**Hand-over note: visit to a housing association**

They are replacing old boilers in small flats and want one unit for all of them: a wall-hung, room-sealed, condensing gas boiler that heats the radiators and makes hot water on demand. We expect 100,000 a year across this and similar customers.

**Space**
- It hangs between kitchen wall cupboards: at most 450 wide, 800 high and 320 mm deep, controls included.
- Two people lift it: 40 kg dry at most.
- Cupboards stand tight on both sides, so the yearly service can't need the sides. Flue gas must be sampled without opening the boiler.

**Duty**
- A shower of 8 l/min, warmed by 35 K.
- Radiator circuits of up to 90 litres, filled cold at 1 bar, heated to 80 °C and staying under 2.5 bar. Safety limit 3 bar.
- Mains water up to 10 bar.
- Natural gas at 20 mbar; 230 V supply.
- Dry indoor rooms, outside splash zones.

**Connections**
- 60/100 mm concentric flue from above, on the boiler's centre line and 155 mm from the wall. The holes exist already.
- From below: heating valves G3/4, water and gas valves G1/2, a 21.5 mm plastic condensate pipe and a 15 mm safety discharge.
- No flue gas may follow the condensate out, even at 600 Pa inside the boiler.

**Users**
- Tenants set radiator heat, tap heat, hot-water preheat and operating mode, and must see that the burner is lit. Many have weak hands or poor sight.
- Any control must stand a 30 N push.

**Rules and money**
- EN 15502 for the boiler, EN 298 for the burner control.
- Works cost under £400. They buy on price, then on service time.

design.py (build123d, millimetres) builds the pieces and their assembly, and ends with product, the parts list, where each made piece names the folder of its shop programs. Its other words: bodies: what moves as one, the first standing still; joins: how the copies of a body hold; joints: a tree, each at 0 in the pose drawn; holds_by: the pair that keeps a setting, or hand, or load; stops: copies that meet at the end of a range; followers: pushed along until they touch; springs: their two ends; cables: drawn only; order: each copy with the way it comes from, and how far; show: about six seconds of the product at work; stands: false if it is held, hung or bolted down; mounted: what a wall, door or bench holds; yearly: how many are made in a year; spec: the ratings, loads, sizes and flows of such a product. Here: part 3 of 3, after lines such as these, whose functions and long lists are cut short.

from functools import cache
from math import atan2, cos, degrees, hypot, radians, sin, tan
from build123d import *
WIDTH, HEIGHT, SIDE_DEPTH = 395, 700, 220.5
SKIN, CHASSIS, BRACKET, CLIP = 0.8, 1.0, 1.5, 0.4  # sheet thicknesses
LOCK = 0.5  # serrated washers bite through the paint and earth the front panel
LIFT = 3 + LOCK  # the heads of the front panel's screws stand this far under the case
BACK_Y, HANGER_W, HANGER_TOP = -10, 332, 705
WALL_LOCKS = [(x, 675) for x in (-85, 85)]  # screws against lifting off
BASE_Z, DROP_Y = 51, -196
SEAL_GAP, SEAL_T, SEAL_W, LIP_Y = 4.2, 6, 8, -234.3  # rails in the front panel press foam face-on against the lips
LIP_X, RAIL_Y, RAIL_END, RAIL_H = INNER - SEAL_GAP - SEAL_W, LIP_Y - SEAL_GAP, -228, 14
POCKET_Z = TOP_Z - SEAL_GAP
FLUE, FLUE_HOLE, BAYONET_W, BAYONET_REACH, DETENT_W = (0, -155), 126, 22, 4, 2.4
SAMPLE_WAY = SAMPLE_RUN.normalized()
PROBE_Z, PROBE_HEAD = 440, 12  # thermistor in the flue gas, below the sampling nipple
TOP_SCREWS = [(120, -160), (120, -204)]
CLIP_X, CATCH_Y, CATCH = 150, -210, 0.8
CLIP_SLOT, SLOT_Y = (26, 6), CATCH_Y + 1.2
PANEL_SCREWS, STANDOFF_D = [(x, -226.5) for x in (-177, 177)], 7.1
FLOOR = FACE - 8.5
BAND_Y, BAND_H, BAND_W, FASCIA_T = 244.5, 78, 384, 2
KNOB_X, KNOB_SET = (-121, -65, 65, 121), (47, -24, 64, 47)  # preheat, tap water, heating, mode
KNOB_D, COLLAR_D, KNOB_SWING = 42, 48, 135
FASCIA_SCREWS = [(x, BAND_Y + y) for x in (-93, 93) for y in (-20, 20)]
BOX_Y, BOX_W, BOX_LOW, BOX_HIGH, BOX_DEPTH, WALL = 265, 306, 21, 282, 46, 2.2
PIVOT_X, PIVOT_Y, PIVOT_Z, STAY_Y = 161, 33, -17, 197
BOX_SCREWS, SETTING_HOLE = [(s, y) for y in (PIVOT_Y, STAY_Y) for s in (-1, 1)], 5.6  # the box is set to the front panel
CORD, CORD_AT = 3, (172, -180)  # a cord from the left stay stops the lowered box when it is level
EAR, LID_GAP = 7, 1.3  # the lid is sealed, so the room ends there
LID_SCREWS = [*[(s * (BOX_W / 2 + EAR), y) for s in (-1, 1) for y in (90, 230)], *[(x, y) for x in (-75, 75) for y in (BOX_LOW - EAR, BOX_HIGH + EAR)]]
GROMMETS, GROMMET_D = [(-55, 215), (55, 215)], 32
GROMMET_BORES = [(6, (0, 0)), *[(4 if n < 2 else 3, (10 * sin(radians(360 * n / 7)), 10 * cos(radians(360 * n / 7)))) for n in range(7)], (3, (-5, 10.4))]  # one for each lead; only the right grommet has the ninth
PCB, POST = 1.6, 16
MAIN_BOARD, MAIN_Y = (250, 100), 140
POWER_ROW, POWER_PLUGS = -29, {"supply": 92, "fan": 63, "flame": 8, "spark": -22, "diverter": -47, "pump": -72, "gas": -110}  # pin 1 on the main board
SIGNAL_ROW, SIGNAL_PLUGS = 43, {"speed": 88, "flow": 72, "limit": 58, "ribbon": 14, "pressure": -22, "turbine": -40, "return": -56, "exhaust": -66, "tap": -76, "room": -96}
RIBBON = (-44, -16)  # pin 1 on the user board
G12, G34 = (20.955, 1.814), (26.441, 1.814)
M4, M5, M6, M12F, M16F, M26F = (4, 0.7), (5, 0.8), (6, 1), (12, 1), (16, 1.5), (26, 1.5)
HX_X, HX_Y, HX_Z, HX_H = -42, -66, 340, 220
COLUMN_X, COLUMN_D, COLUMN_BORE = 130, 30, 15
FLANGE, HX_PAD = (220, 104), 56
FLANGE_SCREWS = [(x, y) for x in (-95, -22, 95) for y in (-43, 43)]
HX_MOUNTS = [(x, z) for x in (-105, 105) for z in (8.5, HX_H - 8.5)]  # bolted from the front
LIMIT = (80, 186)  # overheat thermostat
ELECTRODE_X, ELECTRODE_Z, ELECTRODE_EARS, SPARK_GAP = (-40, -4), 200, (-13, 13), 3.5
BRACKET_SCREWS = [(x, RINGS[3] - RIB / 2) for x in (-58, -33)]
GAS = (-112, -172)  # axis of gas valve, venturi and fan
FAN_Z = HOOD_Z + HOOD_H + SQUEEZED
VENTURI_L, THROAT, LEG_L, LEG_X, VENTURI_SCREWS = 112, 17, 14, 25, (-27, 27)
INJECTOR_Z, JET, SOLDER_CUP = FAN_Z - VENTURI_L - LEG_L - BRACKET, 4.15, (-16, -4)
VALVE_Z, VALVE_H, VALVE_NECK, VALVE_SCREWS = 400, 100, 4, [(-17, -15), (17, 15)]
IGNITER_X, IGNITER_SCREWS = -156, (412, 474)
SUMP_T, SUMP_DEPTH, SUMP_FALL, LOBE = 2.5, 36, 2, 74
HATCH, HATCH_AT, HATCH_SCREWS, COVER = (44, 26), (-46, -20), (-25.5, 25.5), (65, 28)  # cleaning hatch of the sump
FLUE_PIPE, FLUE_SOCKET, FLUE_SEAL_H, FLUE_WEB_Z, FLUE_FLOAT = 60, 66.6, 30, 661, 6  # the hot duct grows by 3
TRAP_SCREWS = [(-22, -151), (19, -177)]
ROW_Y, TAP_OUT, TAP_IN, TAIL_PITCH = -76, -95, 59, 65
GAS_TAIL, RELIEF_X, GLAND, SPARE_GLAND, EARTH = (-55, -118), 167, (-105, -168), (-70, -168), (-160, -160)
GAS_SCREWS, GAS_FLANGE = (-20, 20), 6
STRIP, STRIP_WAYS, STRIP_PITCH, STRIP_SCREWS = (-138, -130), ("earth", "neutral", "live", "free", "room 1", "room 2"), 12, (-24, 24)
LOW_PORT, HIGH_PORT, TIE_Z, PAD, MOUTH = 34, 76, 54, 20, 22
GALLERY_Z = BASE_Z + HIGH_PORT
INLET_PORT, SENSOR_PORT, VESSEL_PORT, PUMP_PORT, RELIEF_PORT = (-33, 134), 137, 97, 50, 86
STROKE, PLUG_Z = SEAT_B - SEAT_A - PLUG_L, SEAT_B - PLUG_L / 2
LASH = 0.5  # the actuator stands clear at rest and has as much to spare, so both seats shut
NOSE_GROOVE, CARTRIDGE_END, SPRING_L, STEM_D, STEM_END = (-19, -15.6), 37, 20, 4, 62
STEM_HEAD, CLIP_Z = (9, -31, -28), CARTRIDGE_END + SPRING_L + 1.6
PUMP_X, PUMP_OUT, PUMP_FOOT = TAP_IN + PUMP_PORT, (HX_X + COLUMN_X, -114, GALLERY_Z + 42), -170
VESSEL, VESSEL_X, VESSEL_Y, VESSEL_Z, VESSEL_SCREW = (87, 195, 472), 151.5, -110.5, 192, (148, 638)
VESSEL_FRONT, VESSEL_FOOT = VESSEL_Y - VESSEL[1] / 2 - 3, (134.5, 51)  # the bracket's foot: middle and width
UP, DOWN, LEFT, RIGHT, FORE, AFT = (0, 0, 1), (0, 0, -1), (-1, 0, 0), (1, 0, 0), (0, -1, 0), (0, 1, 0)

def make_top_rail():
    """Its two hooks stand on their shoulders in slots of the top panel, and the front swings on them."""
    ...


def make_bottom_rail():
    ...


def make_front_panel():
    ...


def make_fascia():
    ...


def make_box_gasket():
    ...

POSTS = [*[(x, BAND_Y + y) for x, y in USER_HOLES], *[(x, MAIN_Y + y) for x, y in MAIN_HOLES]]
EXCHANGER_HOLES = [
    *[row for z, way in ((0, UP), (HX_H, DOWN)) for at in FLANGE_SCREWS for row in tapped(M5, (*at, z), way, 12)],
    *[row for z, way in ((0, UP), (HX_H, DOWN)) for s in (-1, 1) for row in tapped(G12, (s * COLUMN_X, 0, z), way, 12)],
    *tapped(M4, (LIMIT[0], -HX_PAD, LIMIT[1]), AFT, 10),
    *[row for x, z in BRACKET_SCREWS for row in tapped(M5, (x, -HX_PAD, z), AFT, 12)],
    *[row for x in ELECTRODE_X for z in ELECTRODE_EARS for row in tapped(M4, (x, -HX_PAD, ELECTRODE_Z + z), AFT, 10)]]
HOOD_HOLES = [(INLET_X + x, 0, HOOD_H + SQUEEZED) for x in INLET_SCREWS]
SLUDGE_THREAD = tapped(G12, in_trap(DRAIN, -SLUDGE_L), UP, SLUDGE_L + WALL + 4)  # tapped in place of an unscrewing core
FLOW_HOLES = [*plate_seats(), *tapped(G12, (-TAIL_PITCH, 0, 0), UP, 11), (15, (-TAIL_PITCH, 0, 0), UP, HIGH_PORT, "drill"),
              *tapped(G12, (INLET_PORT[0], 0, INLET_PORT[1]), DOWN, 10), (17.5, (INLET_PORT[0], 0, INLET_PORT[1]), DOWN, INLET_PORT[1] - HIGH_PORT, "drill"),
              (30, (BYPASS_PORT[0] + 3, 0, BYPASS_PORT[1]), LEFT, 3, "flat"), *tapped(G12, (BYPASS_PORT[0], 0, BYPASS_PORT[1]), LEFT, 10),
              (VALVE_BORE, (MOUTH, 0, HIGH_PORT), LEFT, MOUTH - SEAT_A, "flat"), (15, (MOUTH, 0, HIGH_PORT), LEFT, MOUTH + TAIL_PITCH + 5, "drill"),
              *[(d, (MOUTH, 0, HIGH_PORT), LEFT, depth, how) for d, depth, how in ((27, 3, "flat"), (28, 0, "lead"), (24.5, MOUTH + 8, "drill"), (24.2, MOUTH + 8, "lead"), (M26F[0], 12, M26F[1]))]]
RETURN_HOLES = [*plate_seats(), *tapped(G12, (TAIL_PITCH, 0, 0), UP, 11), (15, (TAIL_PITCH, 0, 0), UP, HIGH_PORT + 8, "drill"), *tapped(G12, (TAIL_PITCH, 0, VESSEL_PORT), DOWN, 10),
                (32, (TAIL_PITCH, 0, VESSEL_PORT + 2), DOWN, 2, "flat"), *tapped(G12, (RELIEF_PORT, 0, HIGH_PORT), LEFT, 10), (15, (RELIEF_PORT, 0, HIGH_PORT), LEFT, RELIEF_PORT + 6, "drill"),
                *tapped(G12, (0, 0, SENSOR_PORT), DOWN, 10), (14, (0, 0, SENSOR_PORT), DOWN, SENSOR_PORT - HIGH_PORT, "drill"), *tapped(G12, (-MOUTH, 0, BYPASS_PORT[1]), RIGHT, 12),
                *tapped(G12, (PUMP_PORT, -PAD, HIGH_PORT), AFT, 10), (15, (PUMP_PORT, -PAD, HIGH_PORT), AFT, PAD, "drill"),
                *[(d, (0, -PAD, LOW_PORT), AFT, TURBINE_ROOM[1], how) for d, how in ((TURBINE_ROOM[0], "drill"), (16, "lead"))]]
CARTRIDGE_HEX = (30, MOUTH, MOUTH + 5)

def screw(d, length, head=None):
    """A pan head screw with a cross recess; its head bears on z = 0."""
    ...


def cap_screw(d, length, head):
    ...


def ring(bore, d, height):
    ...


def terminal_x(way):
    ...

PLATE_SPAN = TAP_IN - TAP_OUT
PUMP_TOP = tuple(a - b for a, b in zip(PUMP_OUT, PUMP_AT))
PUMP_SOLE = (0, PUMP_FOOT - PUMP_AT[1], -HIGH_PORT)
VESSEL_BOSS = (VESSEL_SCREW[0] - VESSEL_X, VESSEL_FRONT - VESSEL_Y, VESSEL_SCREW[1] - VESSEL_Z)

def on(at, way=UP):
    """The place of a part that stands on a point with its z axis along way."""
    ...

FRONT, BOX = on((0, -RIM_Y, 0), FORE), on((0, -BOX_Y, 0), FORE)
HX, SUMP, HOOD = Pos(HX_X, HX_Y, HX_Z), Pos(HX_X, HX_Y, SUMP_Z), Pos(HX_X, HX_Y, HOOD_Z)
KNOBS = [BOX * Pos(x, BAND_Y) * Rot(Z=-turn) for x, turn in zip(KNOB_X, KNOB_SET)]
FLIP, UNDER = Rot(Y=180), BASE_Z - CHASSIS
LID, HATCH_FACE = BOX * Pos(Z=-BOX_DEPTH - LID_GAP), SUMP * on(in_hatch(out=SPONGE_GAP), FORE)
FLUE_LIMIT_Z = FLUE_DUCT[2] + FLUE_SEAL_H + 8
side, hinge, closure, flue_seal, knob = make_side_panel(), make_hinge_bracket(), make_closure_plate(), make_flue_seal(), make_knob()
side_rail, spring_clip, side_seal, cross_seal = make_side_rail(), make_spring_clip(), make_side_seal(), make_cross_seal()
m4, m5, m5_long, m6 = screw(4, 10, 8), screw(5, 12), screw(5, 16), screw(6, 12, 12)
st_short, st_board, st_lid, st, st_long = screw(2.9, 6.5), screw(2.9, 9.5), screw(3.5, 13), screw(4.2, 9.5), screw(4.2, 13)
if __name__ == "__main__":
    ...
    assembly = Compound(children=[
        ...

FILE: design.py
        *[place * knob for place in KNOBS],  # Knob
        *[place * Pos(Z=-WALL - 0.8) * ring(9.7, 18, 0.4) for place in KNOBS],  # Knob ring
        FRONT * make_front_panel(),  # Front panel-1
        FRONT * make_fascia(),  # Fascia-1
        FRONT * Pos(Z=FLOOR - SKIN - 4) * make_box_gasket(),  # Box gasket-1
        Pos() * make_top_rail(),  # Top rail-1

        Pos() * make_bottom_rail(),  # Bottom rail-1
        *[Pos(Z=HEIGHT / 2) * turn * side_rail for turn in (Pos(), FLIP)],  # Side rail
        *[Pos(x, 0, 0) * FLIP * spring_clip for x in (-CLIP_X, CLIP_X)],  # Spring clip
        *[on((s * (LIP_X + SEAL_W / 2), RAIL_Y, HEIGHT / 2), AFT) * Rot(Z=90) * side_seal for s in (1, -1)],  # Side seal
        *[on((0, RAIL_Y, z), AFT) * cross_seal for z in (SKIN + SEAL_GAP + SEAL_W / 2 + 1, POCKET_Z - SEAL_W / 2)],  # Cross seal
        *[on((*at, -LOCK), DOWN) * m4 for at in PANEL_SCREWS],  # Screw M4
        *[HX * on((x, -HX_PAD - 1.5, ELECTRODE_Z + z), FORE) * m4 for x in ELECTRODE_X for z in ELECTRODE_EARS],  # Screw M4
        *[on((GAS[0] + x, GAS[1], INJECTOR_Z), DOWN) * m4 for x in (-LEG_X, LEG_X)],  # Screw M4
        *[Pos(GAS[0] + x, GAS[1] + y, VALVE_Z + BRACKET) * m4 for x, y in VALVE_SCREWS],  # Screw M4
        *[HOOD * Pos(*at, 4) * m5_long for at in FLANGE_SCREWS],  # Flange screw
        *[SUMP * on((*at, -SUMP_T - 1), DOWN) * m5_long for at in FLANGE_SCREWS],  # Flange screw
        *[HOOD * Pos(at) * Pos(Z=5) * m5_long for at in HOOD_HOLES],  # Flange screw
        *[HX * on((x, -HX_PAD - BRACKET, z), FORE) * m5 for x, z in BRACKET_SCREWS],  # Screw M5
        *[on((GAS[0], GAS[1] + y, FAN_Z - 4), DOWN) * m5 for y in VENTURI_SCREWS],  # Screw M5
        on((PUMP_X, PUMP_FOOT, UNDER), DOWN) * m5,  # Screw M5
        *[on((GAS_TAIL[0] + x, GAS_TAIL[1], UNDER), DOWN) * m5 for x in GAS_SCREWS],  # Screw M5

        *[HX * on((x, -HX_PAD, z), FORE) * cap_screw(6, 120, 10) for x, z in HX_MOUNTS],  # Mounting bolt
        on((VESSEL_SCREW[0], VESSEL_FRONT - BRACKET, VESSEL_SCREW[1]), FORE) * m6,  # Screw M6-1
        *[Pos(*at, POCKET_Z) * st for at in TOP_SCREWS],  # Tapping screw
        *[on((*at, UNDER), DOWN) * st for at in TRAP_SCREWS],  # Tapping screw
        *[on((IGNITER_X, HX_Y - HX_PAD - BRACKET - 2, z), FORE) * st for z in IGNITER_SCREWS],  # Tapping screw
        *[on((x, BACK_Y, z), FORE) * st for x, z in WALL_LOCKS],  # Tapping screw
        *[Pos(STRIP[0] + x, STRIP[1], BASE_Z + 7) * screw(2.9, 13) for x in STRIP_SCREWS],  # Strip screw
        *[BOX * on((s * (PIVOT_X + BRACKET), y, PIVOT_Z), (s, 0, 0)) * st_long for s, y in BOX_SCREWS],  # Box screw
        *[BOX * on((*at, -POST - PCB), DOWN) * st_board for at in POSTS],  # Board screw
        *[LID * on((*at, -WALL), DOWN) * st_lid for at in LID_SCREWS],  # Lid screw
        *[HATCH_FACE * Pos(x, 0, SUMP_T) * st_lid for x in HATCH_SCREWS],  # Lid screw
        *[FRONT * on((*at, FLOOR - SKIN), DOWN) * st_short for at in FASCIA_SCREWS],  # Fascia screw
    ])
    assembly.move(Pos(Z=LIFT))


def spot(x, y, z):
    return [x, y, z + LIFT]


def made(name, material, finish, **more):
    return {name: {"folder": name.lower().replace(" ", "_"), "material": material, "finish": finish, **more}}


def unit(name, what, finish, material, grams, *threads, **more):
    return {name: {"bought": what, "finish": finish, "material": material, "grams": grams, "threads": list(threads), **more}}


def thread(size, at, way, length, male=False):
    return {"male": male, "d": size[0], "pitch": size[1], "from": at, "to": tuple(Vector(at) + Vector(way) * length)}


def copies(name, first, last=None):
    """Copies first to last of a piece, or the first so many."""
    return [f"{name}-{n}" for n in (range(first, last + 1) if last else range(1, first + 1))]


def put(names, way=None, travel=30, **more):
    names = [names] if isinstance(names, str) else names
    return {"put": [n if n[-1].isdigit() and "-" in n or n[0] == "@" else n + "-1" for n in names], **({"from": way, "travel": travel} if way else {}), **more}


def group(name, *steps):
    return {"group": name, "steps": list(steps)}


def table_threads(table):
    return [thread((d, tool), at, way, depth) for d, at, way, depth, tool in table if not isinstance(tool, str)]


def lead(d, colour, *corners):
    """A cable in straight runs, with a round bend at each corner."""
    points = [Vector(at) for at in corners]
    ways = [(b - a).normalized() for a, b in zip(points, points[1:])]
    stops = [(points[0], ways[0])]
    for at, before, after in zip(points[1:], ways, ways[1:]):
        r, half = CABLE_BEND * d, radians(before.get_angle(after)) / 2
        middle = at + (after - before).normalized() * r * (1 / cos(half) - 1)
        stops += [(at - before * r * tan(half), before), (middle, (before + after).normalized()), (at + after * r * tan(half), after)]
    stops.append((points[-1], ways[-1]))
    return {"d": d, "finish": f"{colour} plastic", "through": [["case", spot(*at), tuple(way)] for at, way in stops]}


CABLE_BEND = 3.2  # radius of a bend, in diameters of the cable
BOARD_Y, LID_Y = POST + PCB - BOX_Y, BOX_DEPTH + LID_GAP - BOX_Y


def plug(name, pin=2):
    """A lead's first run: it leaves an angled mains plug along the main board, and a signal plug square to it."""
    if name in POWER_PLUGS:
        return [(-POWER_PLUGS[name] - 7.62 * (pin - 1), BOARD_Y + 19, MAIN_Y + z) for z in (POWER_ROW, 25)]
    return [(-SIGNAL_PLUGS[name] - 2.5 * (pin - 1), BOARD_Y + height, MAIN_Y + SIGNAL_ROW) for height in (6, 23)]


def from_box(name, side, bore, colour, *corners, pin=2):
    """A lead from a plug, along the lid and out through its own bore of the left or right grommet."""
    (u, v), (d, (across, up)) = GROMMETS[side], GROMMET_BORES[bore]
    return lead(d, colour, *plug(name, pin), *[(u - across, LID_Y + out, v + up) for out in (-3.9 * d, 6 + 4 * d)], *corners)


def into(at, way, run):
    """The last run of a lead, which goes along way to its terminal."""
    return tuple(Vector(at) - Vector(way) * run), at


def terminal(way, side, run):
    """The last run to the front (-1) or rear (1) entry of a way of the terminal strip."""
    return into((STRIP[0] + terminal_x(way), STRIP[1] + side * 10, BASE_Z + 10), (0, -side, 0), run)


TERMINAL_Y, TERMINAL_Z = HX_Y - HX_PAD - 26, HX_Z + ELECTRODE_Z
FAN_PLUG, GAS_COIL, IGNITER_LEAD = (GAS[1] - 58, FAN_Z + 52), (GAS[0], -210), (IGNITER_X, TERMINAL_Y - 7.5, IGNITER_SCREWS[1] - 16)
FLUE_LIMIT, OVERHEAT = (FLUE[1] - FLUE_PIPE / 2 - 16, FLUE_LIMIT_Z + 6), (HX_X + LIMIT[0], HX_Y - HX_PAD - 11, HX_Z + LIMIT[1])
CABLES = [  # drawn without their ties and their slack for service
    lead(7, "white", (GLAND[0], 0, 2), (*GLAND, 2), (*GLAND, 87), (STRIP[0] + terminal_x("neutral"), -180, 80), *terminal("neutral", -1, 8)),  # mains: live, neutral, earth
    lead(2.6, "green", (EARTH[0], EARTH[1] - 14, BASE_Z + 2), (EARTH[0], -185, BASE_Z + 2), (-180, -185, 58), (-180, -165, 61), *terminal("earth", -1, 12)),  # the supply's earth goes straight to the case
    from_box("supply", 0, 0, "white", (-140, -180, 170), (STRIP[0] + terminal_x("neutral"), -100, 120), *terminal("neutral", 1, 20)),
    from_box("room", 1, 7, "grey", (0, -200, 236), (-120, -198, 150), (-120, -108, 100), *terminal("room 1", 1, 12)),
    lead(1.6, "black", *terminal("room 1", -1, 8)[::-1], *terminal("room 2", -1, 8)),  # link, in place of a room thermostat, whose cable takes the blanked hole
    from_box("pump", 1, 0, "black", (90, -180, 178), *into((PUMP_X + 49, -174, GALLERY_Z + 26), DOWN, 25)),
    from_box("diverter", 1, 2, "black", (30, -130, 225), (-18, -110, 190), *into((-18, ROW_Y - 18, GALLERY_Z), AFT, 16)),  # two lives and a neutral
    from_box("gas", 1, 1, "black", (0, -204, 250), *into((*GAS_COIL, VALVE_Z - 86), UP, 50)),
    from_box("spark", 0, 1, "black", (-150, -200, 300), *into((IGNITER_X, TERMINAL_Y - 1.5, IGNITER_SCREWS[0] + 16), AFT, 30)),
    from_box("fan", 0, 2, "black", (-72, -205, 320), (-80, -258, 570), *into((GAS[0] + 4, *FAN_PLUG), AFT, 32)),
    from_box("speed", 0, 3, "grey", (-78, -209, 320), (-88, -258, 570), *into((GAS[0] - 4, *FAN_PLUG), AFT, 32)),
    from_box("flame", 0, 5, "black", (-52, -200, 400), *into((HX_X + ELECTRODE_X[1], TERMINAL_Y, TERMINAL_Z), AFT, 25), pin=1),
    from_box("flame", 0, 6, "green", (-54, -180, 260), (-62, -180, 400),
             *into((HX_X + ELECTRODE_X[0], HX_Y - HX_PAD - 4.5, TERMINAL_Z + ELECTRODE_EARS[0]), AFT, 30)),  # earths the exchanger
    from_box("limit", 0, 7, "red", (-40, -206, 300), (-40, -216, 350), *into((-3, *FLUE_LIMIT), AFT, 14)),  # both thermostats lie in series with the 5 V coils of the gas relays
    lead(3, "red", *into((3, *FLUE_LIMIT), AFT, 14)[::-1], (42, -205, 430), *into(OVERHEAT, AFT, 20)),
    from_box("flow", 0, 4, "grey", (-178, -198, 260), (-184, -130, 560), *into((HX_X - COLUMN_X, HX_Y, HX_Z + HX_H + 19), DOWN, 18)),
    from_box("return", 1, 6, "grey", (70, -150, 280), *into((HX_X + COLUMN_X, HX_Y - 27, HX_Z - 33), AFT, 20)),
    from_box("exhaust", 1, 8, "grey", (64, -200, 330), *into(Vector(*FLUE, PROBE_Z) + SAMPLE_WAY * (FLUE_PIPE / 2 + PROBE_HEAD), -SAMPLE_WAY, 20)),
    from_box("pressure", 1, 3, "grey", (52, -130, 235), *into((TAP_IN, ROW_Y, BASE_Z + SENSOR_PORT + 29), DOWN, 18)),
    from_box("turbine", 1, 4, "grey", (44, -135, 185), *into((TAP_IN - 5, ROW_Y - PAD - 20.5, BASE_Z + LOW_PORT), RIGHT, 13)),
    from_box("tap", 1, 5, "grey", (0, -206, 190), (TAP_OUT, -190, 150), *into((TAP_OUT, ROW_Y - PAD - 15, BASE_Z + LOW_PORT), AFT, 20)),
    lead(5, "red", *into(IGNITER_LEAD, AFT, 20)[::-1], (IGNITER_X, -172, 500), *into((HX_X + ELECTRODE_X[0] - 2, TERMINAL_Y + 2, TERMINAL_Z - 2.5), RIGHT, 60)),  # ignition lead
    lead(5, "grey", *plug("ribbon", 5), (6, LID_Y - 4, 202), (6, BOARD_Y - 10, 202), *into((RIBBON[0] + 10, BOARD_Y - 5, BAND_Y + RIBBON[1] - 8), UP, 18)),  # to the user board
    lead(CORD, "white", (-CORD_AT[0], CORD_AT[1], STAY_Y + 13), (-CORD_AT[0], CORD_AT[1], 80), (LID_SCREWS[1][0], -200, 80),
         *into((LID_SCREWS[1][0], LID_Y + WALL + 2.6, LID_SCREWS[1][1]), FORE, 13)),  # the box's polyester cord, at its full length; its snap hook and its eye are not drawn
]
TAILS, TAIL_Z = {"Heating tail-1": "G3/4", "Heating tail-2": "G3/4", "Water tail-1": "G1/2", "Water tail-2": "G1/2", "Gas tail-1": "G1/2"}, UNDER - 8

ZERO = (0, 0, 0)
SPIGOT_THREAD = thread(G12, ZERO, DOWN, 9, True)
STEEL, GALVANISED, WHITE, ZINC = "steel DC01", "galvanised steel DX51D", "white paint", "zinc steel"
KNOB_NAMES = ("preheat", "tap water", "heating", "mode")
ACTUATOR, POT = "three-wire linear diverter actuator 230 V 4 W, stroke 8, 40 N, with force-limit switches, plug and swivel nut", "potentiometer 9 mm 10k 0.05 W, 280 deg, 6 mm flatted spindle"

product = {
    "name": "Wall-mounted gas combination boiler",
    "yearly": 100000,
    "stands": False,
    "mounted": ["Wall plate-1"],
    "pieces": {
        **made("Back panel", STEEL, WHITE), **made("Side panel", STEEL, WHITE), **made("Base", STEEL, WHITE), **made("Top panel", STEEL, WHITE),
        **made("Front panel", STEEL, WHITE), **made("Hinge bracket", STEEL, WHITE), **made("Box stay", STEEL, WHITE),
        **made("Wall plate", GALVANISED, ZINC), **made("Vessel bracket", GALVANISED, ZINC), **made("Valve bracket", GALVANISED, ZINC), **made("Injector plate", GALVANISED, ZINC),
        **made("Top rail", STEEL, WHITE), **made("Bottom rail", STEEL, WHITE), **made("Side rail", STEEL, WHITE),
        **made("Spring clip", "stainless spring steel 301", "stainless steel", flexible=True), **made("Closure plate", "aluminium 5052-H32", "aluminium"),
        **made("Lid gasket", "foam", "dark grey foam"), **made("Sump gasket", "foam", "red foam"), **made("Cover gasket", "foam", "red foam"),
        **made("Side seal", "foam", "dark grey foam"), **made("Cross seal", "foam", "dark grey foam"), **made("Box gasket", "foam", "dark grey foam"),
        **made("Slot seal", "foam", "dark grey foam"), **made("Flue gasket", "foam", "dark grey foam"),
        **made("Exchanger gasket", "silicone", "red rubber"), **made("Fan gasket", "rubber FKM", "black rubber"),
        **made("Fascia", "ABS V0", "#ececec plastic"), **made("Control box", "ABS V0", "#dcdcdc plastic"), **made("Box lid", "ABS V0", "#dcdcdc plastic"),
        **made("Knob", "ABS V0", "#ececec plastic"), **made("Insert", "ABS V0", "#ececec plastic"), **made("Lens", "PC", "clear"),
        **made("User board", "FR4", "green plastic"), **made("Main board", "FR4", "green plastic"),
        **made("Flue top", "PP", "#e4e4e4 plastic"), **made("Flue duct", "PP", "black plastic"), **made("Sump", "PP", "black plastic"), **made("Sump lid", "PP", "black plastic"),
        **made("Trap", "PP", "#e8e8dc plastic", threads=table_threads(SLUDGE_THREAD)), **made("Trap lid", "PP", "#e8e8dc plastic"), **made("Sump cover", "PP", "black plastic"),
        **made("Air seal", "rubber EPDM", "black rubber"), **made("Outlet seal", "rubber EPDM", "black rubber"),
        **made("Flue seal", "rubber EPDM", "black rubber"), **made("Sampling cap", "rubber EPDM", "black rubber"),
        **made("Condensate hose", "rubber EPDM", "black rubber"), **made("Diverter plug", "rubber EPDM", "black rubber"),
        **made("Heat exchanger", "aluminium A356", "aluminium", threads=table_threads(EXCHANGER_HOLES)),
        **made("Burner hood", "aluminium A380", "aluminium"), **made("Venturi", "aluminium A380", "aluminium"),
        **made("Flow manifold", "brass CW617N", "brass", threads=table_threads(FLOW_HOLES)), **made("Return manifold", "brass CW617N", "brass", threads=table_threads(RETURN_HOLES)),
        **made("Injector", "brass C360", "brass"),
        **made("Diverter cartridge", "brass C360", "brass", threads=[thread(M26F, (0, 0, 11), UP, 8, True), thread(M16F, (0, 0, CARTRIDGE_END), DOWN, 7, True)]),
        **made("Diverter stem", "stainless steel 304", "stainless steel"), **made("Diverter spring", "stainless steel 304", "stainless steel"),
        **{k: v for name in ("Flow", "Return", "Gas", "Injector", "Vessel", "Relief", "Bypass") for k, v in made(f"{name} pipe", "copper", "copper").items()},
        **unit("Fan", "premix gas blower 230 V 75 W, speed controlled", "dark grey paint", "aluminium", 1300, *[thread(M5, (0, y, 0), UP, 10) for y in VENTURI_SCREWS]),
        **unit("Gas valve", "gas valve 230 V 10 W, two safety seats, 1:1 ratio, G1/2", "aluminium", "aluminium", 650,
               thread(G12, (0, 0, VALVE_NECK), DOWN, 11), thread(G12, (0, 0, -VALVE_H), UP, 11), *[thread(M4, (*at, 0), DOWN, 11) for at in VALVE_SCREWS]),
        **unit("Spark generator", "spark generator 230 V 3 W, 15 kV", "black plastic", "PBT", 80),
        **unit("Ignition electrode", "ignition electrode in alumina, gap 3.5, with its gasket", "white ceramic", "ceramic", 25),
        **unit("Detection electrode", "ionisation electrode in alumina, with its gasket", "white ceramic", "ceramic", 20),
        **unit("Burner plaque", "perforated ceramic plaque 206 x 66 x 12", "#d8c8a8 ceramic", "ceramic", 150),
        **unit("Plaque seal", "ceramic fibre felt tape 4 x 2.2, 1260 C", "white ceramic", "ceramic fibre felt", 1),
        **unit("Plate exchanger", "brazed plate exchanger 24 kW, ports 154 x 42", "stainless steel", "stainless steel 316", 1000, *[thread(M5, (x, 0, TIE_Z), AFT, 13) for x in (0, PLATE_SPAN)]),
        **unit("Pump", "circulating pump 230 V 60 W, 6 m head, with air vent and swivel union", "dark grey paint", "PA66-GF30", 1900,
               thread(G12, ZERO, AFT, 9, True), thread(G12, PUMP_TOP, DOWN, 11), thread(M5, PUMP_SOLE, UP, 14)),
        **unit("Relief valve", "pressure relief valve 3 bar, G1/2 x 15", "brass", "brass", 160, thread(G12, ZERO, LEFT, 9, True)),

        **unit("Expansion vessel", "expansion vessel 8 litres, 0.75 bar", "zinc steel", "steel", 3800, thread(M6, VESSEL_BOSS, AFT, 13)),
        **unit("Actuator", ACTUATOR, "black plastic", "PA6-GF30", 140, thread(M16F, (0, 0, CARTRIDGE_HEX[2]), UP, 11)), **unit("Actuator pin", ACTUATOR, "stainless steel", "stainless steel", 4),
        **unit("Pressure sensor", "water pressure sensor 5 V, 0 to 4 bar, G1/2", "black plastic", "brass", 50, SPIGOT_THREAD),
        **unit("Flow turbine", "turbine cartridge with filter, 10 l/min flow regulator and Hall sensor 5 V, G1/2", "brass", "brass", 60, SPIGOT_THREAD),
        **unit("Flow thermistor", "thermistor NTC 10k, G1/2", "brass", "brass", 45, SPIGOT_THREAD),
        **unit("Tap thermistor", "short thermistor NTC 10k, G1/2", "brass", "brass", 35, SPIGOT_THREAD),
        **unit("Limit thermostat", "overheat thermostat, opens at 105 C, gold contacts, M4 stud", "black plastic", "brass", 8, thread(M4, ZERO, DOWN, 6, True)),
        **unit("Flue thermostat", "pipe clip 60 with limit thermostat, opens at 95 C, gold contacts", "black plastic", "stainless steel", 14),
        **unit("Flue thermistor", "flue gas thermistor NTC 10k in a push-in grommet for a 2 wall, which seals on the round duct", "black rubber", "rubber EPDM", 6),
        **unit("Bypass valve", "spring-loaded automatic bypass valve 0.4 bar, G1/2 x 15", "brass", "brass", 95, SPIGOT_THREAD),
        **unit("Push connector", "demountable push-fit connector 22 x G1/2, EPDM O-ring and collet, 110 C", "brass", "brass", 55, SPIGOT_THREAD),
        **unit("Sludge plug", "screw plug G1/2 with its EPDM seal", "black plastic", "PP", 5, SPIGOT_THREAD),
        **unit("Blanking plug", "blanking screw M16 x 1.5 with its seal", "black plastic", "PA6", 2, thread(M16F, ZERO, DOWN, 11, True)),
        **unit("Sampling nipple", "snap-in hose nipple 5 for 0.8 sheet, with its EPDM seal", "black plastic", "PP", 1),
        **unit("Flue nipple", "push-in grommet nipple 5 for a 2 wall, which seals on the round duct", "black rubber", "rubber EPDM", 1), **unit("Sample hose", "silicone hose 5 x 8", "red rubber", "silicone", 5),
        **unit("Terminal strip", "screw terminal strip, 6 ways, 450 V 16 A", "white plastic", "PA6 V0", 25),
        **unit("Stem bush", "bronze bush ISO 4379 4 x 8 x 4", "bronze", "phosphor bronze", 1.3),
        **unit("Return thermistor", "pipe clip 22 with thermistor NTC 10k", "black plastic", "stainless steel", 8),
        **unit("Bleed valve", "air bleed valve G1/2", "brass", "brass", 40, SPIGOT_THREAD),
        **unit("Coupling 22", "compression coupling 22 x G1/2", "brass", "brass", 75, SPIGOT_THREAD), **unit("Coupling 15", "compression coupling 15 x G1/2, with an O-ring in its shoulder", "brass", "brass", 55, SPIGOT_THREAD),
        **unit("Heating tail", "reducing nipple G3/4 x G1/2", "brass", "brass", 85, SPIGOT_THREAD, thread(G34, (0, 0, 6), UP, 13, True)),
        **unit("Water tail", "hexagon nipple G1/2", "brass", "brass", 50, SPIGOT_THREAD, thread(G12, (0, 0, 6), UP, 13, True)),
        **unit("Gas tail", "flanged gas union 15 x G1/2", "brass", "brass", 110, thread(G12, (0, 0, -10), DOWN, 14, True), *[thread(M5, (x, 0, 0), UP, GAS_FLANGE) for x in GAS_SCREWS]),
        **unit("Potentiometer", POT, "dark grey plastic", "PBT", 2), **unit("Pot spindle", POT, "black plastic", "PBT", 1),
        **unit("Pipe grommet", "grommet 20 x 15", "black rubber", "rubber EPDM", 2), **unit("Harness grommet", "split sealing grommet 32 for eight leads", "black rubber", "rubber EPDM", 6),
        **unit("Sensor grommet", "split sealing grommet 32 for nine leads", "black rubber", "rubber EPDM", 6),
        **unit("Earth tag", "ring terminal M4", "tin", "brass", 1), **unit("Lock washer", "serrated lock washer DIN 6798 A 4.3", "zinc steel", "steel", 0.2),
        **unit("Knob ring", "toothed push-on ring 10", "blackened steel", "spring steel", 0.4, flexible=True), **unit("Hose clip", "spring band hose clip 23", "zinc steel", "spring steel", 5),
        **unit("Sleeve", "flanged compression limiter M5, 7 x 7", "stainless steel", "stainless steel", 1.5),
        **{name: {"bought": size, "material": "rubber EPDM"} for name, size in (("Port ring", "ORING 17x2.5"), ("Cartridge ring", "ORING 18x2.5"), ("Mouth ring", "ORING 23.5x2"), ("Stem ring", "ORING 4x1.5"), ("Turbine ring", "ORING 11x1.5"))},

        **{name: {"bought": size, "material": "stainless steel 304", "finish": "stainless steel"}  # A2 on the two exchangers and the diverter's stem
           for name, size in (("Clinch nut", "CLINCH M6"), ("Mounting bolt", "ISO4762 M6x120"), ("Cap screw", "ISO4762 M5x50"), ("Washer", "ISO7089 M4"), ("Stem clip", "DIN6799 3.2"))},
        **{name: {"bought": size} for name, size in (  # the locking compound on the machine screws is not drawn
            ("Standoff", "STANDOFF M4x5"), ("Earth stud", "STUD M4x12"), ("Earth nut", "ISO4032 M4"), ("Cable gland", "GLAND M16"), ("Gland nut", "ISO4035 M16x1.5"),
            ("Strip screw", "TAPPING 2.9x13"), ("Injector nut", "ISO4035 M12x1"),
            ("Screw M4", "ISO7045 M4x10"), ("Screw M5", "ISO7045 M5x12"), ("Flange screw", "ISO7045 M5x16"), ("Screw M6", "ISO7045 M6x12"),
            ("Tapping screw", "TAPPING 4.2x9.5"), ("Box screw", "TAPPING 4.2x13"), ("Board screw", "TAPPING 2.9x9.5"), ("Lid screw", "TAPPING 3.5x13"), ("Fascia screw", "TAPPING 2.9x6.5"))},
    },
    "bodies": {"case": ["Back panel-1"], **{f"{name} knob": [f"Knob-{n}", f"Knob ring-{n}", f"Pot spindle-{n}"] for n, name in enumerate(KNOB_NAMES, 1)},
               "actuator pin": ["Actuator pin-1"], "diverter stem": ["Diverter stem-1", "Diverter plug-1", "Washer-2", "Stem clip-1"]},
    "joins": [
        # spot welds
        *[[a, b, "weld"] for a in copies("Side panel", 2) for b in ("Back panel-1", "Base-1", "Top panel-1")],
        *[[a, "Back panel-1", "weld"] for a in ("Base-1", "Top panel-1")], *[[a, "Base-1", "weld"] for a in copies("Hinge bracket", 2)],
        *[[a, "Front panel-1", "weld"] for a in ("Top rail-1", "Bottom rail-1", *copies("Side rail", 2), *copies("Spring clip", 2))],
        *[[f"Box stay-{n}", f"Side panel-{n}", "weld"] for n in (1, 2)],
        ["Sump lid-1", "Sump-1", "weld"], ["Trap lid-1", "Trap-1", "weld"],  # hot plate welds, all round the flat flanges
        *[[a, "Heat exchanger-1", "weld"] for a in copies("Closure plate", 2)],  # TIG, all round
        ["Back panel-1", "Wall plate-1", "rests"],  # it hangs by its hook
        *[[a, "Back panel-1", "press"] for a in copies("Clinch nut", 4)], ["Stem bush-1", "Diverter cartridge-1", "press"],
        *[[a, "Base-1", "press"] for a in (*copies("Standoff", 2), "Earth stud-1")],  # they clinch into the sheet
        ["Pipe grommet-1", "Base-1", "press"], *[[a, "Box lid-1", "press"] for a in ("Harness grommet-1", "Sensor grommet-1")],  # their grooves hold them
        ["Flue top-1", "Top panel-1", "snap"],  # the pip that locks its bayonet
        *[[a, "Base-1", "snap"] for a in copies("Spring clip", 2)],
        ["Lens-1", "Control box-1", "snap"], ["Insert-1", "Control box-1", "snap"], ["Sampling nipple-1", "Top panel-1", "snap"], ["Flue nipple-1", "Flue duct-1", "snap"], ["Flue thermistor-1", "Flue duct-1", "snap"],
        ["Sampling cap-1", "Sampling nipple-1", "press"], *[["Sample hose-1", a, "press"] for a in ("Flue nipple-1", "Sampling nipple-1")],
        # self-adhesive foam
        *[[f"Side seal-{n}", f"Side rail-{n}", "glue"] for n in (1, 2)], ["Cross seal-1", "Bottom rail-1", "glue"], ["Cross seal-2", "Top rail-1", "glue"],
        ["Box gasket-1", "Front panel-1", "glue"], ["Lid gasket-1", "Box lid-1", "glue"], ["Sump gasket-1", "Heat exchanger-1", "glue"],
        *[[a, "Base-1", "glue"] for a in copies("Slot seal", 2)], *[[a, "Top panel-1", "glue"] for a in (*copies("Slot seal", 3, 4), "Flue gasket-1")],
        ["Burner plaque-1", "Burner hood-1", "glue"], ["Plaque seal-1", "Burner plaque-1", "glue"],  # bedded in fire cement
        ["Diverter plug-1", "Diverter stem-1", "overmould"], ["Injector pipe-1", "Injector-1", "solder"],  # silver solder, as it carries gas
        *[[f"{a} pipe-1", b, "crimp"] for a, *ends in (  # a nut squeezes an olive onto the pipe, and can be undone
            ("Flow", "Coupling 22-1"), ("Return", "Coupling 22-2"), ("Gas", "Gas tail-1", "Coupling 15-3"), ("Bypass", "Bypass valve-1", "Coupling 15-2"),
            ("Vessel", "Coupling 15-1", "Expansion vessel-1"), ("Injector", "Coupling 15-4"), ("Relief", "Relief valve-1")) for b in ends],
        ["Push connector-1", "Flow pipe-1", "press"], ["Push connector-2", "Return pipe-1", "press"],  # O-ring and collet grip all round
        ["Flue thermostat-1", "Flue duct-1", "clamp"], ["Outlet seal-1", "Trap-1", "press"],
        ["Return thermistor-1", "Return pipe-1", "clamp"], ["Condensate hose-1", "Trap lid-1", "press"], ["Condensate hose-1", "Sump-1", "press"],
        *[[a, "Condensate hose-1", "clamp"] for a in copies("Hose clip", 2)],
        ["Flue seal-1", "Sump lid-1", "press"], *[[a, "Flue top-1", "press"] for a in (*copies("Flue seal", 2, 3), "Air seal-1")], *[[a, "Flue duct-1", "press"] for a in copies("Flue seal", 2)],
        *[[a, "User board-1", "solder"] for a in copies("Potentiometer", 4)],
        *[[f"{a}-{n}", f"Knob-{n}", how] for n in range(1, 5) for a, how in (("Pot spindle", "press"), ("Knob ring", "clamp"))],
    ],
    "joints": [
        *[{"name": name, "type": "hinge", "on": "case", "moves": f"{name} knob", "at": spot(x, -BOX_Y, BAND_Y), "axis": AFT, "range": [-KNOB_SWING - turn, KNOB_SWING - turn],
           "holds_by": [f"Pot spindle-{n}", f"Potentiometer-{n}"]} for n, (name, x, turn) in enumerate(zip(KNOB_NAMES, KNOB_X, KNOB_SET), 1)],
        {"name": "actuator", "type": "slide", "on": "case", "moves": "actuator pin", "at": spot(TAP_OUT + STEM_END, ROW_Y, GALLERY_Z), "axis": LEFT, "range": [0, STROKE + LASH],
         "holds_by": ["Actuator pin-1", "Actuator-1"]},  # the plug's seat trips its limit switch before the end of its own stroke
        {"name": "diverter", "type": "slide", "on": "case", "moves": "diverter stem", "at": spot(TAP_OUT, ROW_Y, GALLERY_Z), "axis": LEFT, "range": [0, STROKE]},
    ],
    "followers": [{"joint": "diverter", "between": ["Diverter stem-1", "Actuator pin-1"], "toward": -1}],
    "stops": [
        *[{"joint": name, "at": s * KNOB_SWING - turn, "between": [f"Knob-{n}", "Control box-1"]} for n, (name, turn) in enumerate(zip(KNOB_NAMES, KNOB_SET), 1) for s in (-1, 1)],
        {"joint": "diverter", "at": 0, "between": ["Diverter plug-1", "Diverter cartridge-1"]}, {"joint": "diverter", "at": STROKE, "between": ["Diverter plug-1", "Flow manifold-1"]},
    ],
    "springs": [{"copy": "Diverter spring-1", "from": ["case", spot(TAP_OUT + CARTRIDGE_END + 0.8, ROW_Y, GALLERY_Z)], "to": ["diverter stem", spot(TAP_OUT + CLIP_Z - 0.8, ROW_Y, GALLERY_Z)]}],
    "cables": CABLES,
    "spec": {
        "volts": 230, "watts": 146, "ip": 20, "size": [WIDTH, 278, None], "hot": {"Heat exchanger-1": 85, "Burner plaque-1": 900, "Burner hood-1": 80, "Heating tail-1": 80, "Heating tail-2": 60},
        "mates": list(TAILS.items()),
        "flows": [
            {"of": "water", "bar": 3, "in": spot(TAP_IN + TAIL_PITCH, ROW_Y, TAIL_Z), "out": spot(TAP_OUT - TAIL_PITCH, ROW_Y, TAIL_Z), "open": {"diverter": 0}, "shut": {"actuator": STROKE + LASH, "diverter": STROKE}, "bore": 14},
            {"of": "water", "bar": 10, "in": spot(TAP_IN, ROW_Y, TAIL_Z), "out": spot(TAP_OUT, ROW_Y, TAIL_Z), "bore": 8},
            {"of": "gas", "bar": 0.02, "in": spot(*GAS_TAIL, TAIL_Z), "out": spot(*GAS, INJECTOR_Z + 20), "bore": 4}],
        "loads": [{"in": "Heat exchanger-1", "bar": 3}, {"in": "Flow manifold-1", "bar": 10}, {"in": "Return manifold-1", "bar": 10}],
        "work": [{"drive": "actuator", "by": "motor", "out": "diverter", "travel": STROKE, "newtons": 15, "rated": 40}],
    },
    "order": [
        put("Back panel"), put("Base", FORE, 240), put("Top panel", FORE, 240), put("Side panel-1", RIGHT), put("Side panel-2", LEFT),
        put(copies("Hinge bracket", 2), FORE, 70), put("Box stay-1", LEFT), put("Box stay-2", RIGHT), put(copies("Clinch nut", 4), AFT),
        put(copies("Slot seal", 2), UP, 8), put(copies("Slot seal", 3, 4), DOWN, 8), put(copies("Standoff", 2), UP, 8), put("Earth stud", DOWN),
        put("Earth tag", UP), put("Lock washer-1", UP), put("Earth nut", UP), put(["Cable gland", "Blanking plug"], DOWN), put(copies("Gland nut", 2), UP), put("Pipe grommet", UP),
        group("diverter", put("Diverter cartridge"), put("Mouth ring", LEFT, 70), put("Cartridge ring", LEFT), put("Stem ring", RIGHT), put("Stem bush", RIGHT),
              group("plug", put("Diverter stem"), put("Diverter plug", LEFT)), put("@plug", LEFT, 100),  # the plug is moulded onto the stem, not pushed on
              put("Washer-1", RIGHT), put("Diverter spring", RIGHT), put("Washer-2", RIGHT), put("Stem clip", FORE)),
        group("flow side", put("Flow manifold"), put("@diverter", RIGHT, 70), put("Bypass valve", RIGHT), put("Tap thermistor", FORE), put("Coupling 22-1", UP), put(copies("Port ring", 2), AFT)),
        group("return side", put("Return manifold"), group("turbine", put("Flow turbine"), put("Turbine ring", AFT)), put("@turbine", FORE, 45), put("Coupling 15-2", LEFT), put("Relief valve", RIGHT),
              put(["Coupling 15-1", "Pressure sensor"], UP), put(copies("Port ring", 3, 4), AFT)),
        group("hydraulics", put("Plate exchanger"), put("@flow side", FORE), put("Bypass pipe", RIGHT), put("@return side", RIGHT, 60), put(copies("Cap screw", 2), FORE, 60),
              put("Pump", FORE), put("Coupling 22-2", UP)),
        put("@hydraulics", path=[[0, 0, 14], [0, -240, 0]]), put(copies("Heating tail", 2) + copies("Water tail", 2) + ["Screw M5-5"], DOWN),
        put(["Actuator", "Actuator pin"], path=[[37, 0, 0], [0, -200, 0]]),
        put("Gas tail", path=[[0, 0, 36], [0, -150, 0]]), put(copies("Screw M5", 6, 7), DOWN), put("Relief pipe", DOWN, 110), put("Terminal strip", path=[[0, 0, 40], [0, -130, 0]]), put(copies("Strip screw", 2), UP),
        put("Vessel pipe", UP), put("Expansion vessel", path=[[0, 0, 19], [-12, 0, 0], [0, -240, 0]]),
        put("Vessel bracket", path=[[0, 0, -10], [0, -100, 0]]), put(copies("Tapping screw", 2), UP), put("Screw M6", FORE),
        group("trap", put("Trap"), put("Trap lid", UP, 130), put("Condensate hose", UP), put(copies("Hose clip", 2), UP, 120)), put("@trap", path=[[0, 0, 28], [0, -130, 0]]),
        put(copies("Tapping screw", 3, 4) + ["Sludge plug", "Outlet seal"], DOWN),
        put(["Flow pipe", "Return pipe", "Gas pipe"], UP, 18), put("Return thermistor", UP, 40),
        group("sump", put("Sump"), put("Sump lid", UP), put("Flue seal-1", UP, 40), put(copies("Sleeve", 6), DOWN, 10), put("Cover gasket", FORE), put("Sump cover", FORE), put(copies("Lid screw", 9, 10), FORE)),
        group("burner", put("Burner hood"), put("Burner plaque", DOWN), put("Plaque seal", DOWN)),
        group("jet", put("Injector"), put("Injector pipe", DOWN), put("Injector plate", UP, 40), put("Injector nut", UP, 40)),
        group("blower", put("Fan"), put("Venturi", DOWN), put(copies("Screw M5", 3, 4), DOWN, 15), put("@jet", DOWN, 40), put(copies("Screw M4", 7, 8), DOWN, 15)),
        group("engine", put("Heat exchanger"), put("Closure plate-1", FORE), put("Closure plate-2", AFT), put(copies("Push connector", 2), DOWN),
              put("Sump gasket", DOWN), put("@sump", DOWN, 40), put(copies("Flange screw", 7, 12), DOWN),
              put("Exchanger gasket", UP), put("@burner", UP), put(copies("Flange screw", 6) + ["Flow thermistor", "Bleed valve"], UP, 40),
              put(["Valve bracket", "Limit thermostat"], FORE), put(copies("Screw M5", 2) + ["Spark generator"], FORE), put(copies("Tapping screw", 5, 6), FORE),
              put("Gas valve", path=[[0, 0, -6], [0, -60, 0]]), put(copies("Screw M4", 9, 10), UP), put("Coupling 15-3", DOWN), put("Coupling 15-4", UP),
              put("Fan gasket", UP), put("@blower", path=[[0, 0, 18], [0, -150, 0]]), put(copies("Flange screw", 13, 14), UP),
              put("Ignition electrode", FORE, 100), put("Detection electrode", path=[[0, -29, 0], [0, 0, -4.6], [0, -70, 0]]), put(copies("Screw M4", 3, 6), FORE, 12)),
        put("@engine", path=[[0, 0, 19], [3.7, 0, 0], [0, -250, 0]]), put(copies("Mounting bolt", 4), FORE, 130),
        group("duct", put("Flue duct"), put("Flue thermostat", DOWN, 60), put(["Flue nipple", "Flue thermistor"], tuple(SAMPLE_WAY))), put("@duct", UP, 380), put("Flue gasket", UP),
        group("flue", put("Flue top"), put("Flue seal-2", DOWN, 40), put(["Flue seal-3", "Air seal"], UP, 50)), put("@flue", UP, 80, turn={"at": spot(*FLUE, 0), "axis": UP, "angle": 45}),
        put("Sample hose", path=[tuple(SAMPLE_WAY * 10), [0, 0, -8], [0, -110, 0]]), put("Sampling nipple", UP), put("Sampling cap", UP),
        group("user board", put("User board"), *[put([f"Potentiometer-{n}", f"Pot spindle-{n}"], FORE) for n in range(1, 5)]),
        group("lid", put("Box lid"), put(["Harness grommet", "Sensor grommet"], AFT), put("Lid gasket", FORE)),
        group("controls", put("Control box"), put(["Lens", "Insert"], FORE), put(copies("Knob", 4), FORE), put(copies("Knob ring", 4), AFT, 50),
              put("@user board", AFT, 60), put("Main board", AFT, 60), put(copies("Board screw", 10), AFT, 50), put("@lid", AFT), put(copies("Lid screw", 8), AFT)),
        put("@controls", path=[[0, 0, 6], [0, -80, 0]]), put(["Box screw-1", "Box screw-3"], LEFT, 15), put(["Box screw-2", "Box screw-4"], RIGHT, 15),
        put("Wall plate", path=[[0, 0, -15], [0, 30, 0]]),  # the plate is screwed to the wall first, and the boiler hung on it
        put(copies("Tapping screw", 7, 8), FORE),
        group("front", put("Front panel"), put(["Top rail", "Bottom rail"], AFT, 50), put(copies("Side rail", 2), AFT), put(copies("Spring clip", 2), DOWN), put("Fascia", FORE),
              put(copies("Fascia screw", 4), AFT), put("Box gasket", AFT, 70), put(copies("Cross seal", 2), AFT, 50), put(copies("Side seal", 2), AFT)),
        put("@front", path=[[0, 0, 4.5], [0, -90, 0]], turn={"at": spot(0, SLOT_Y - CLIP_SLOT[1] / 2, POCKET_Z), "axis": LEFT, "angle": 5}),
        put(copies("Lock washer", 2, 3), DOWN), put(copies("Screw M4", 2), DOWN),
    ],
    "show": [
        {"move": {"mode": -100}, "seconds": 0.8}, {"move": {"mode": 0}, "seconds": 0.8}, {"light": True, "seconds": 0.6},
        {"move": {"heating": -150, "tap water": 140}, "seconds": 1.4}, {"move": {"preheat": -95, "actuator": STROKE + LASH}, "seconds": 1.2},
        {"move": {"heating": 0, "tap water": 0, "preheat": 0, "actuator": 0}, "seconds": 1.4},
    ],
}
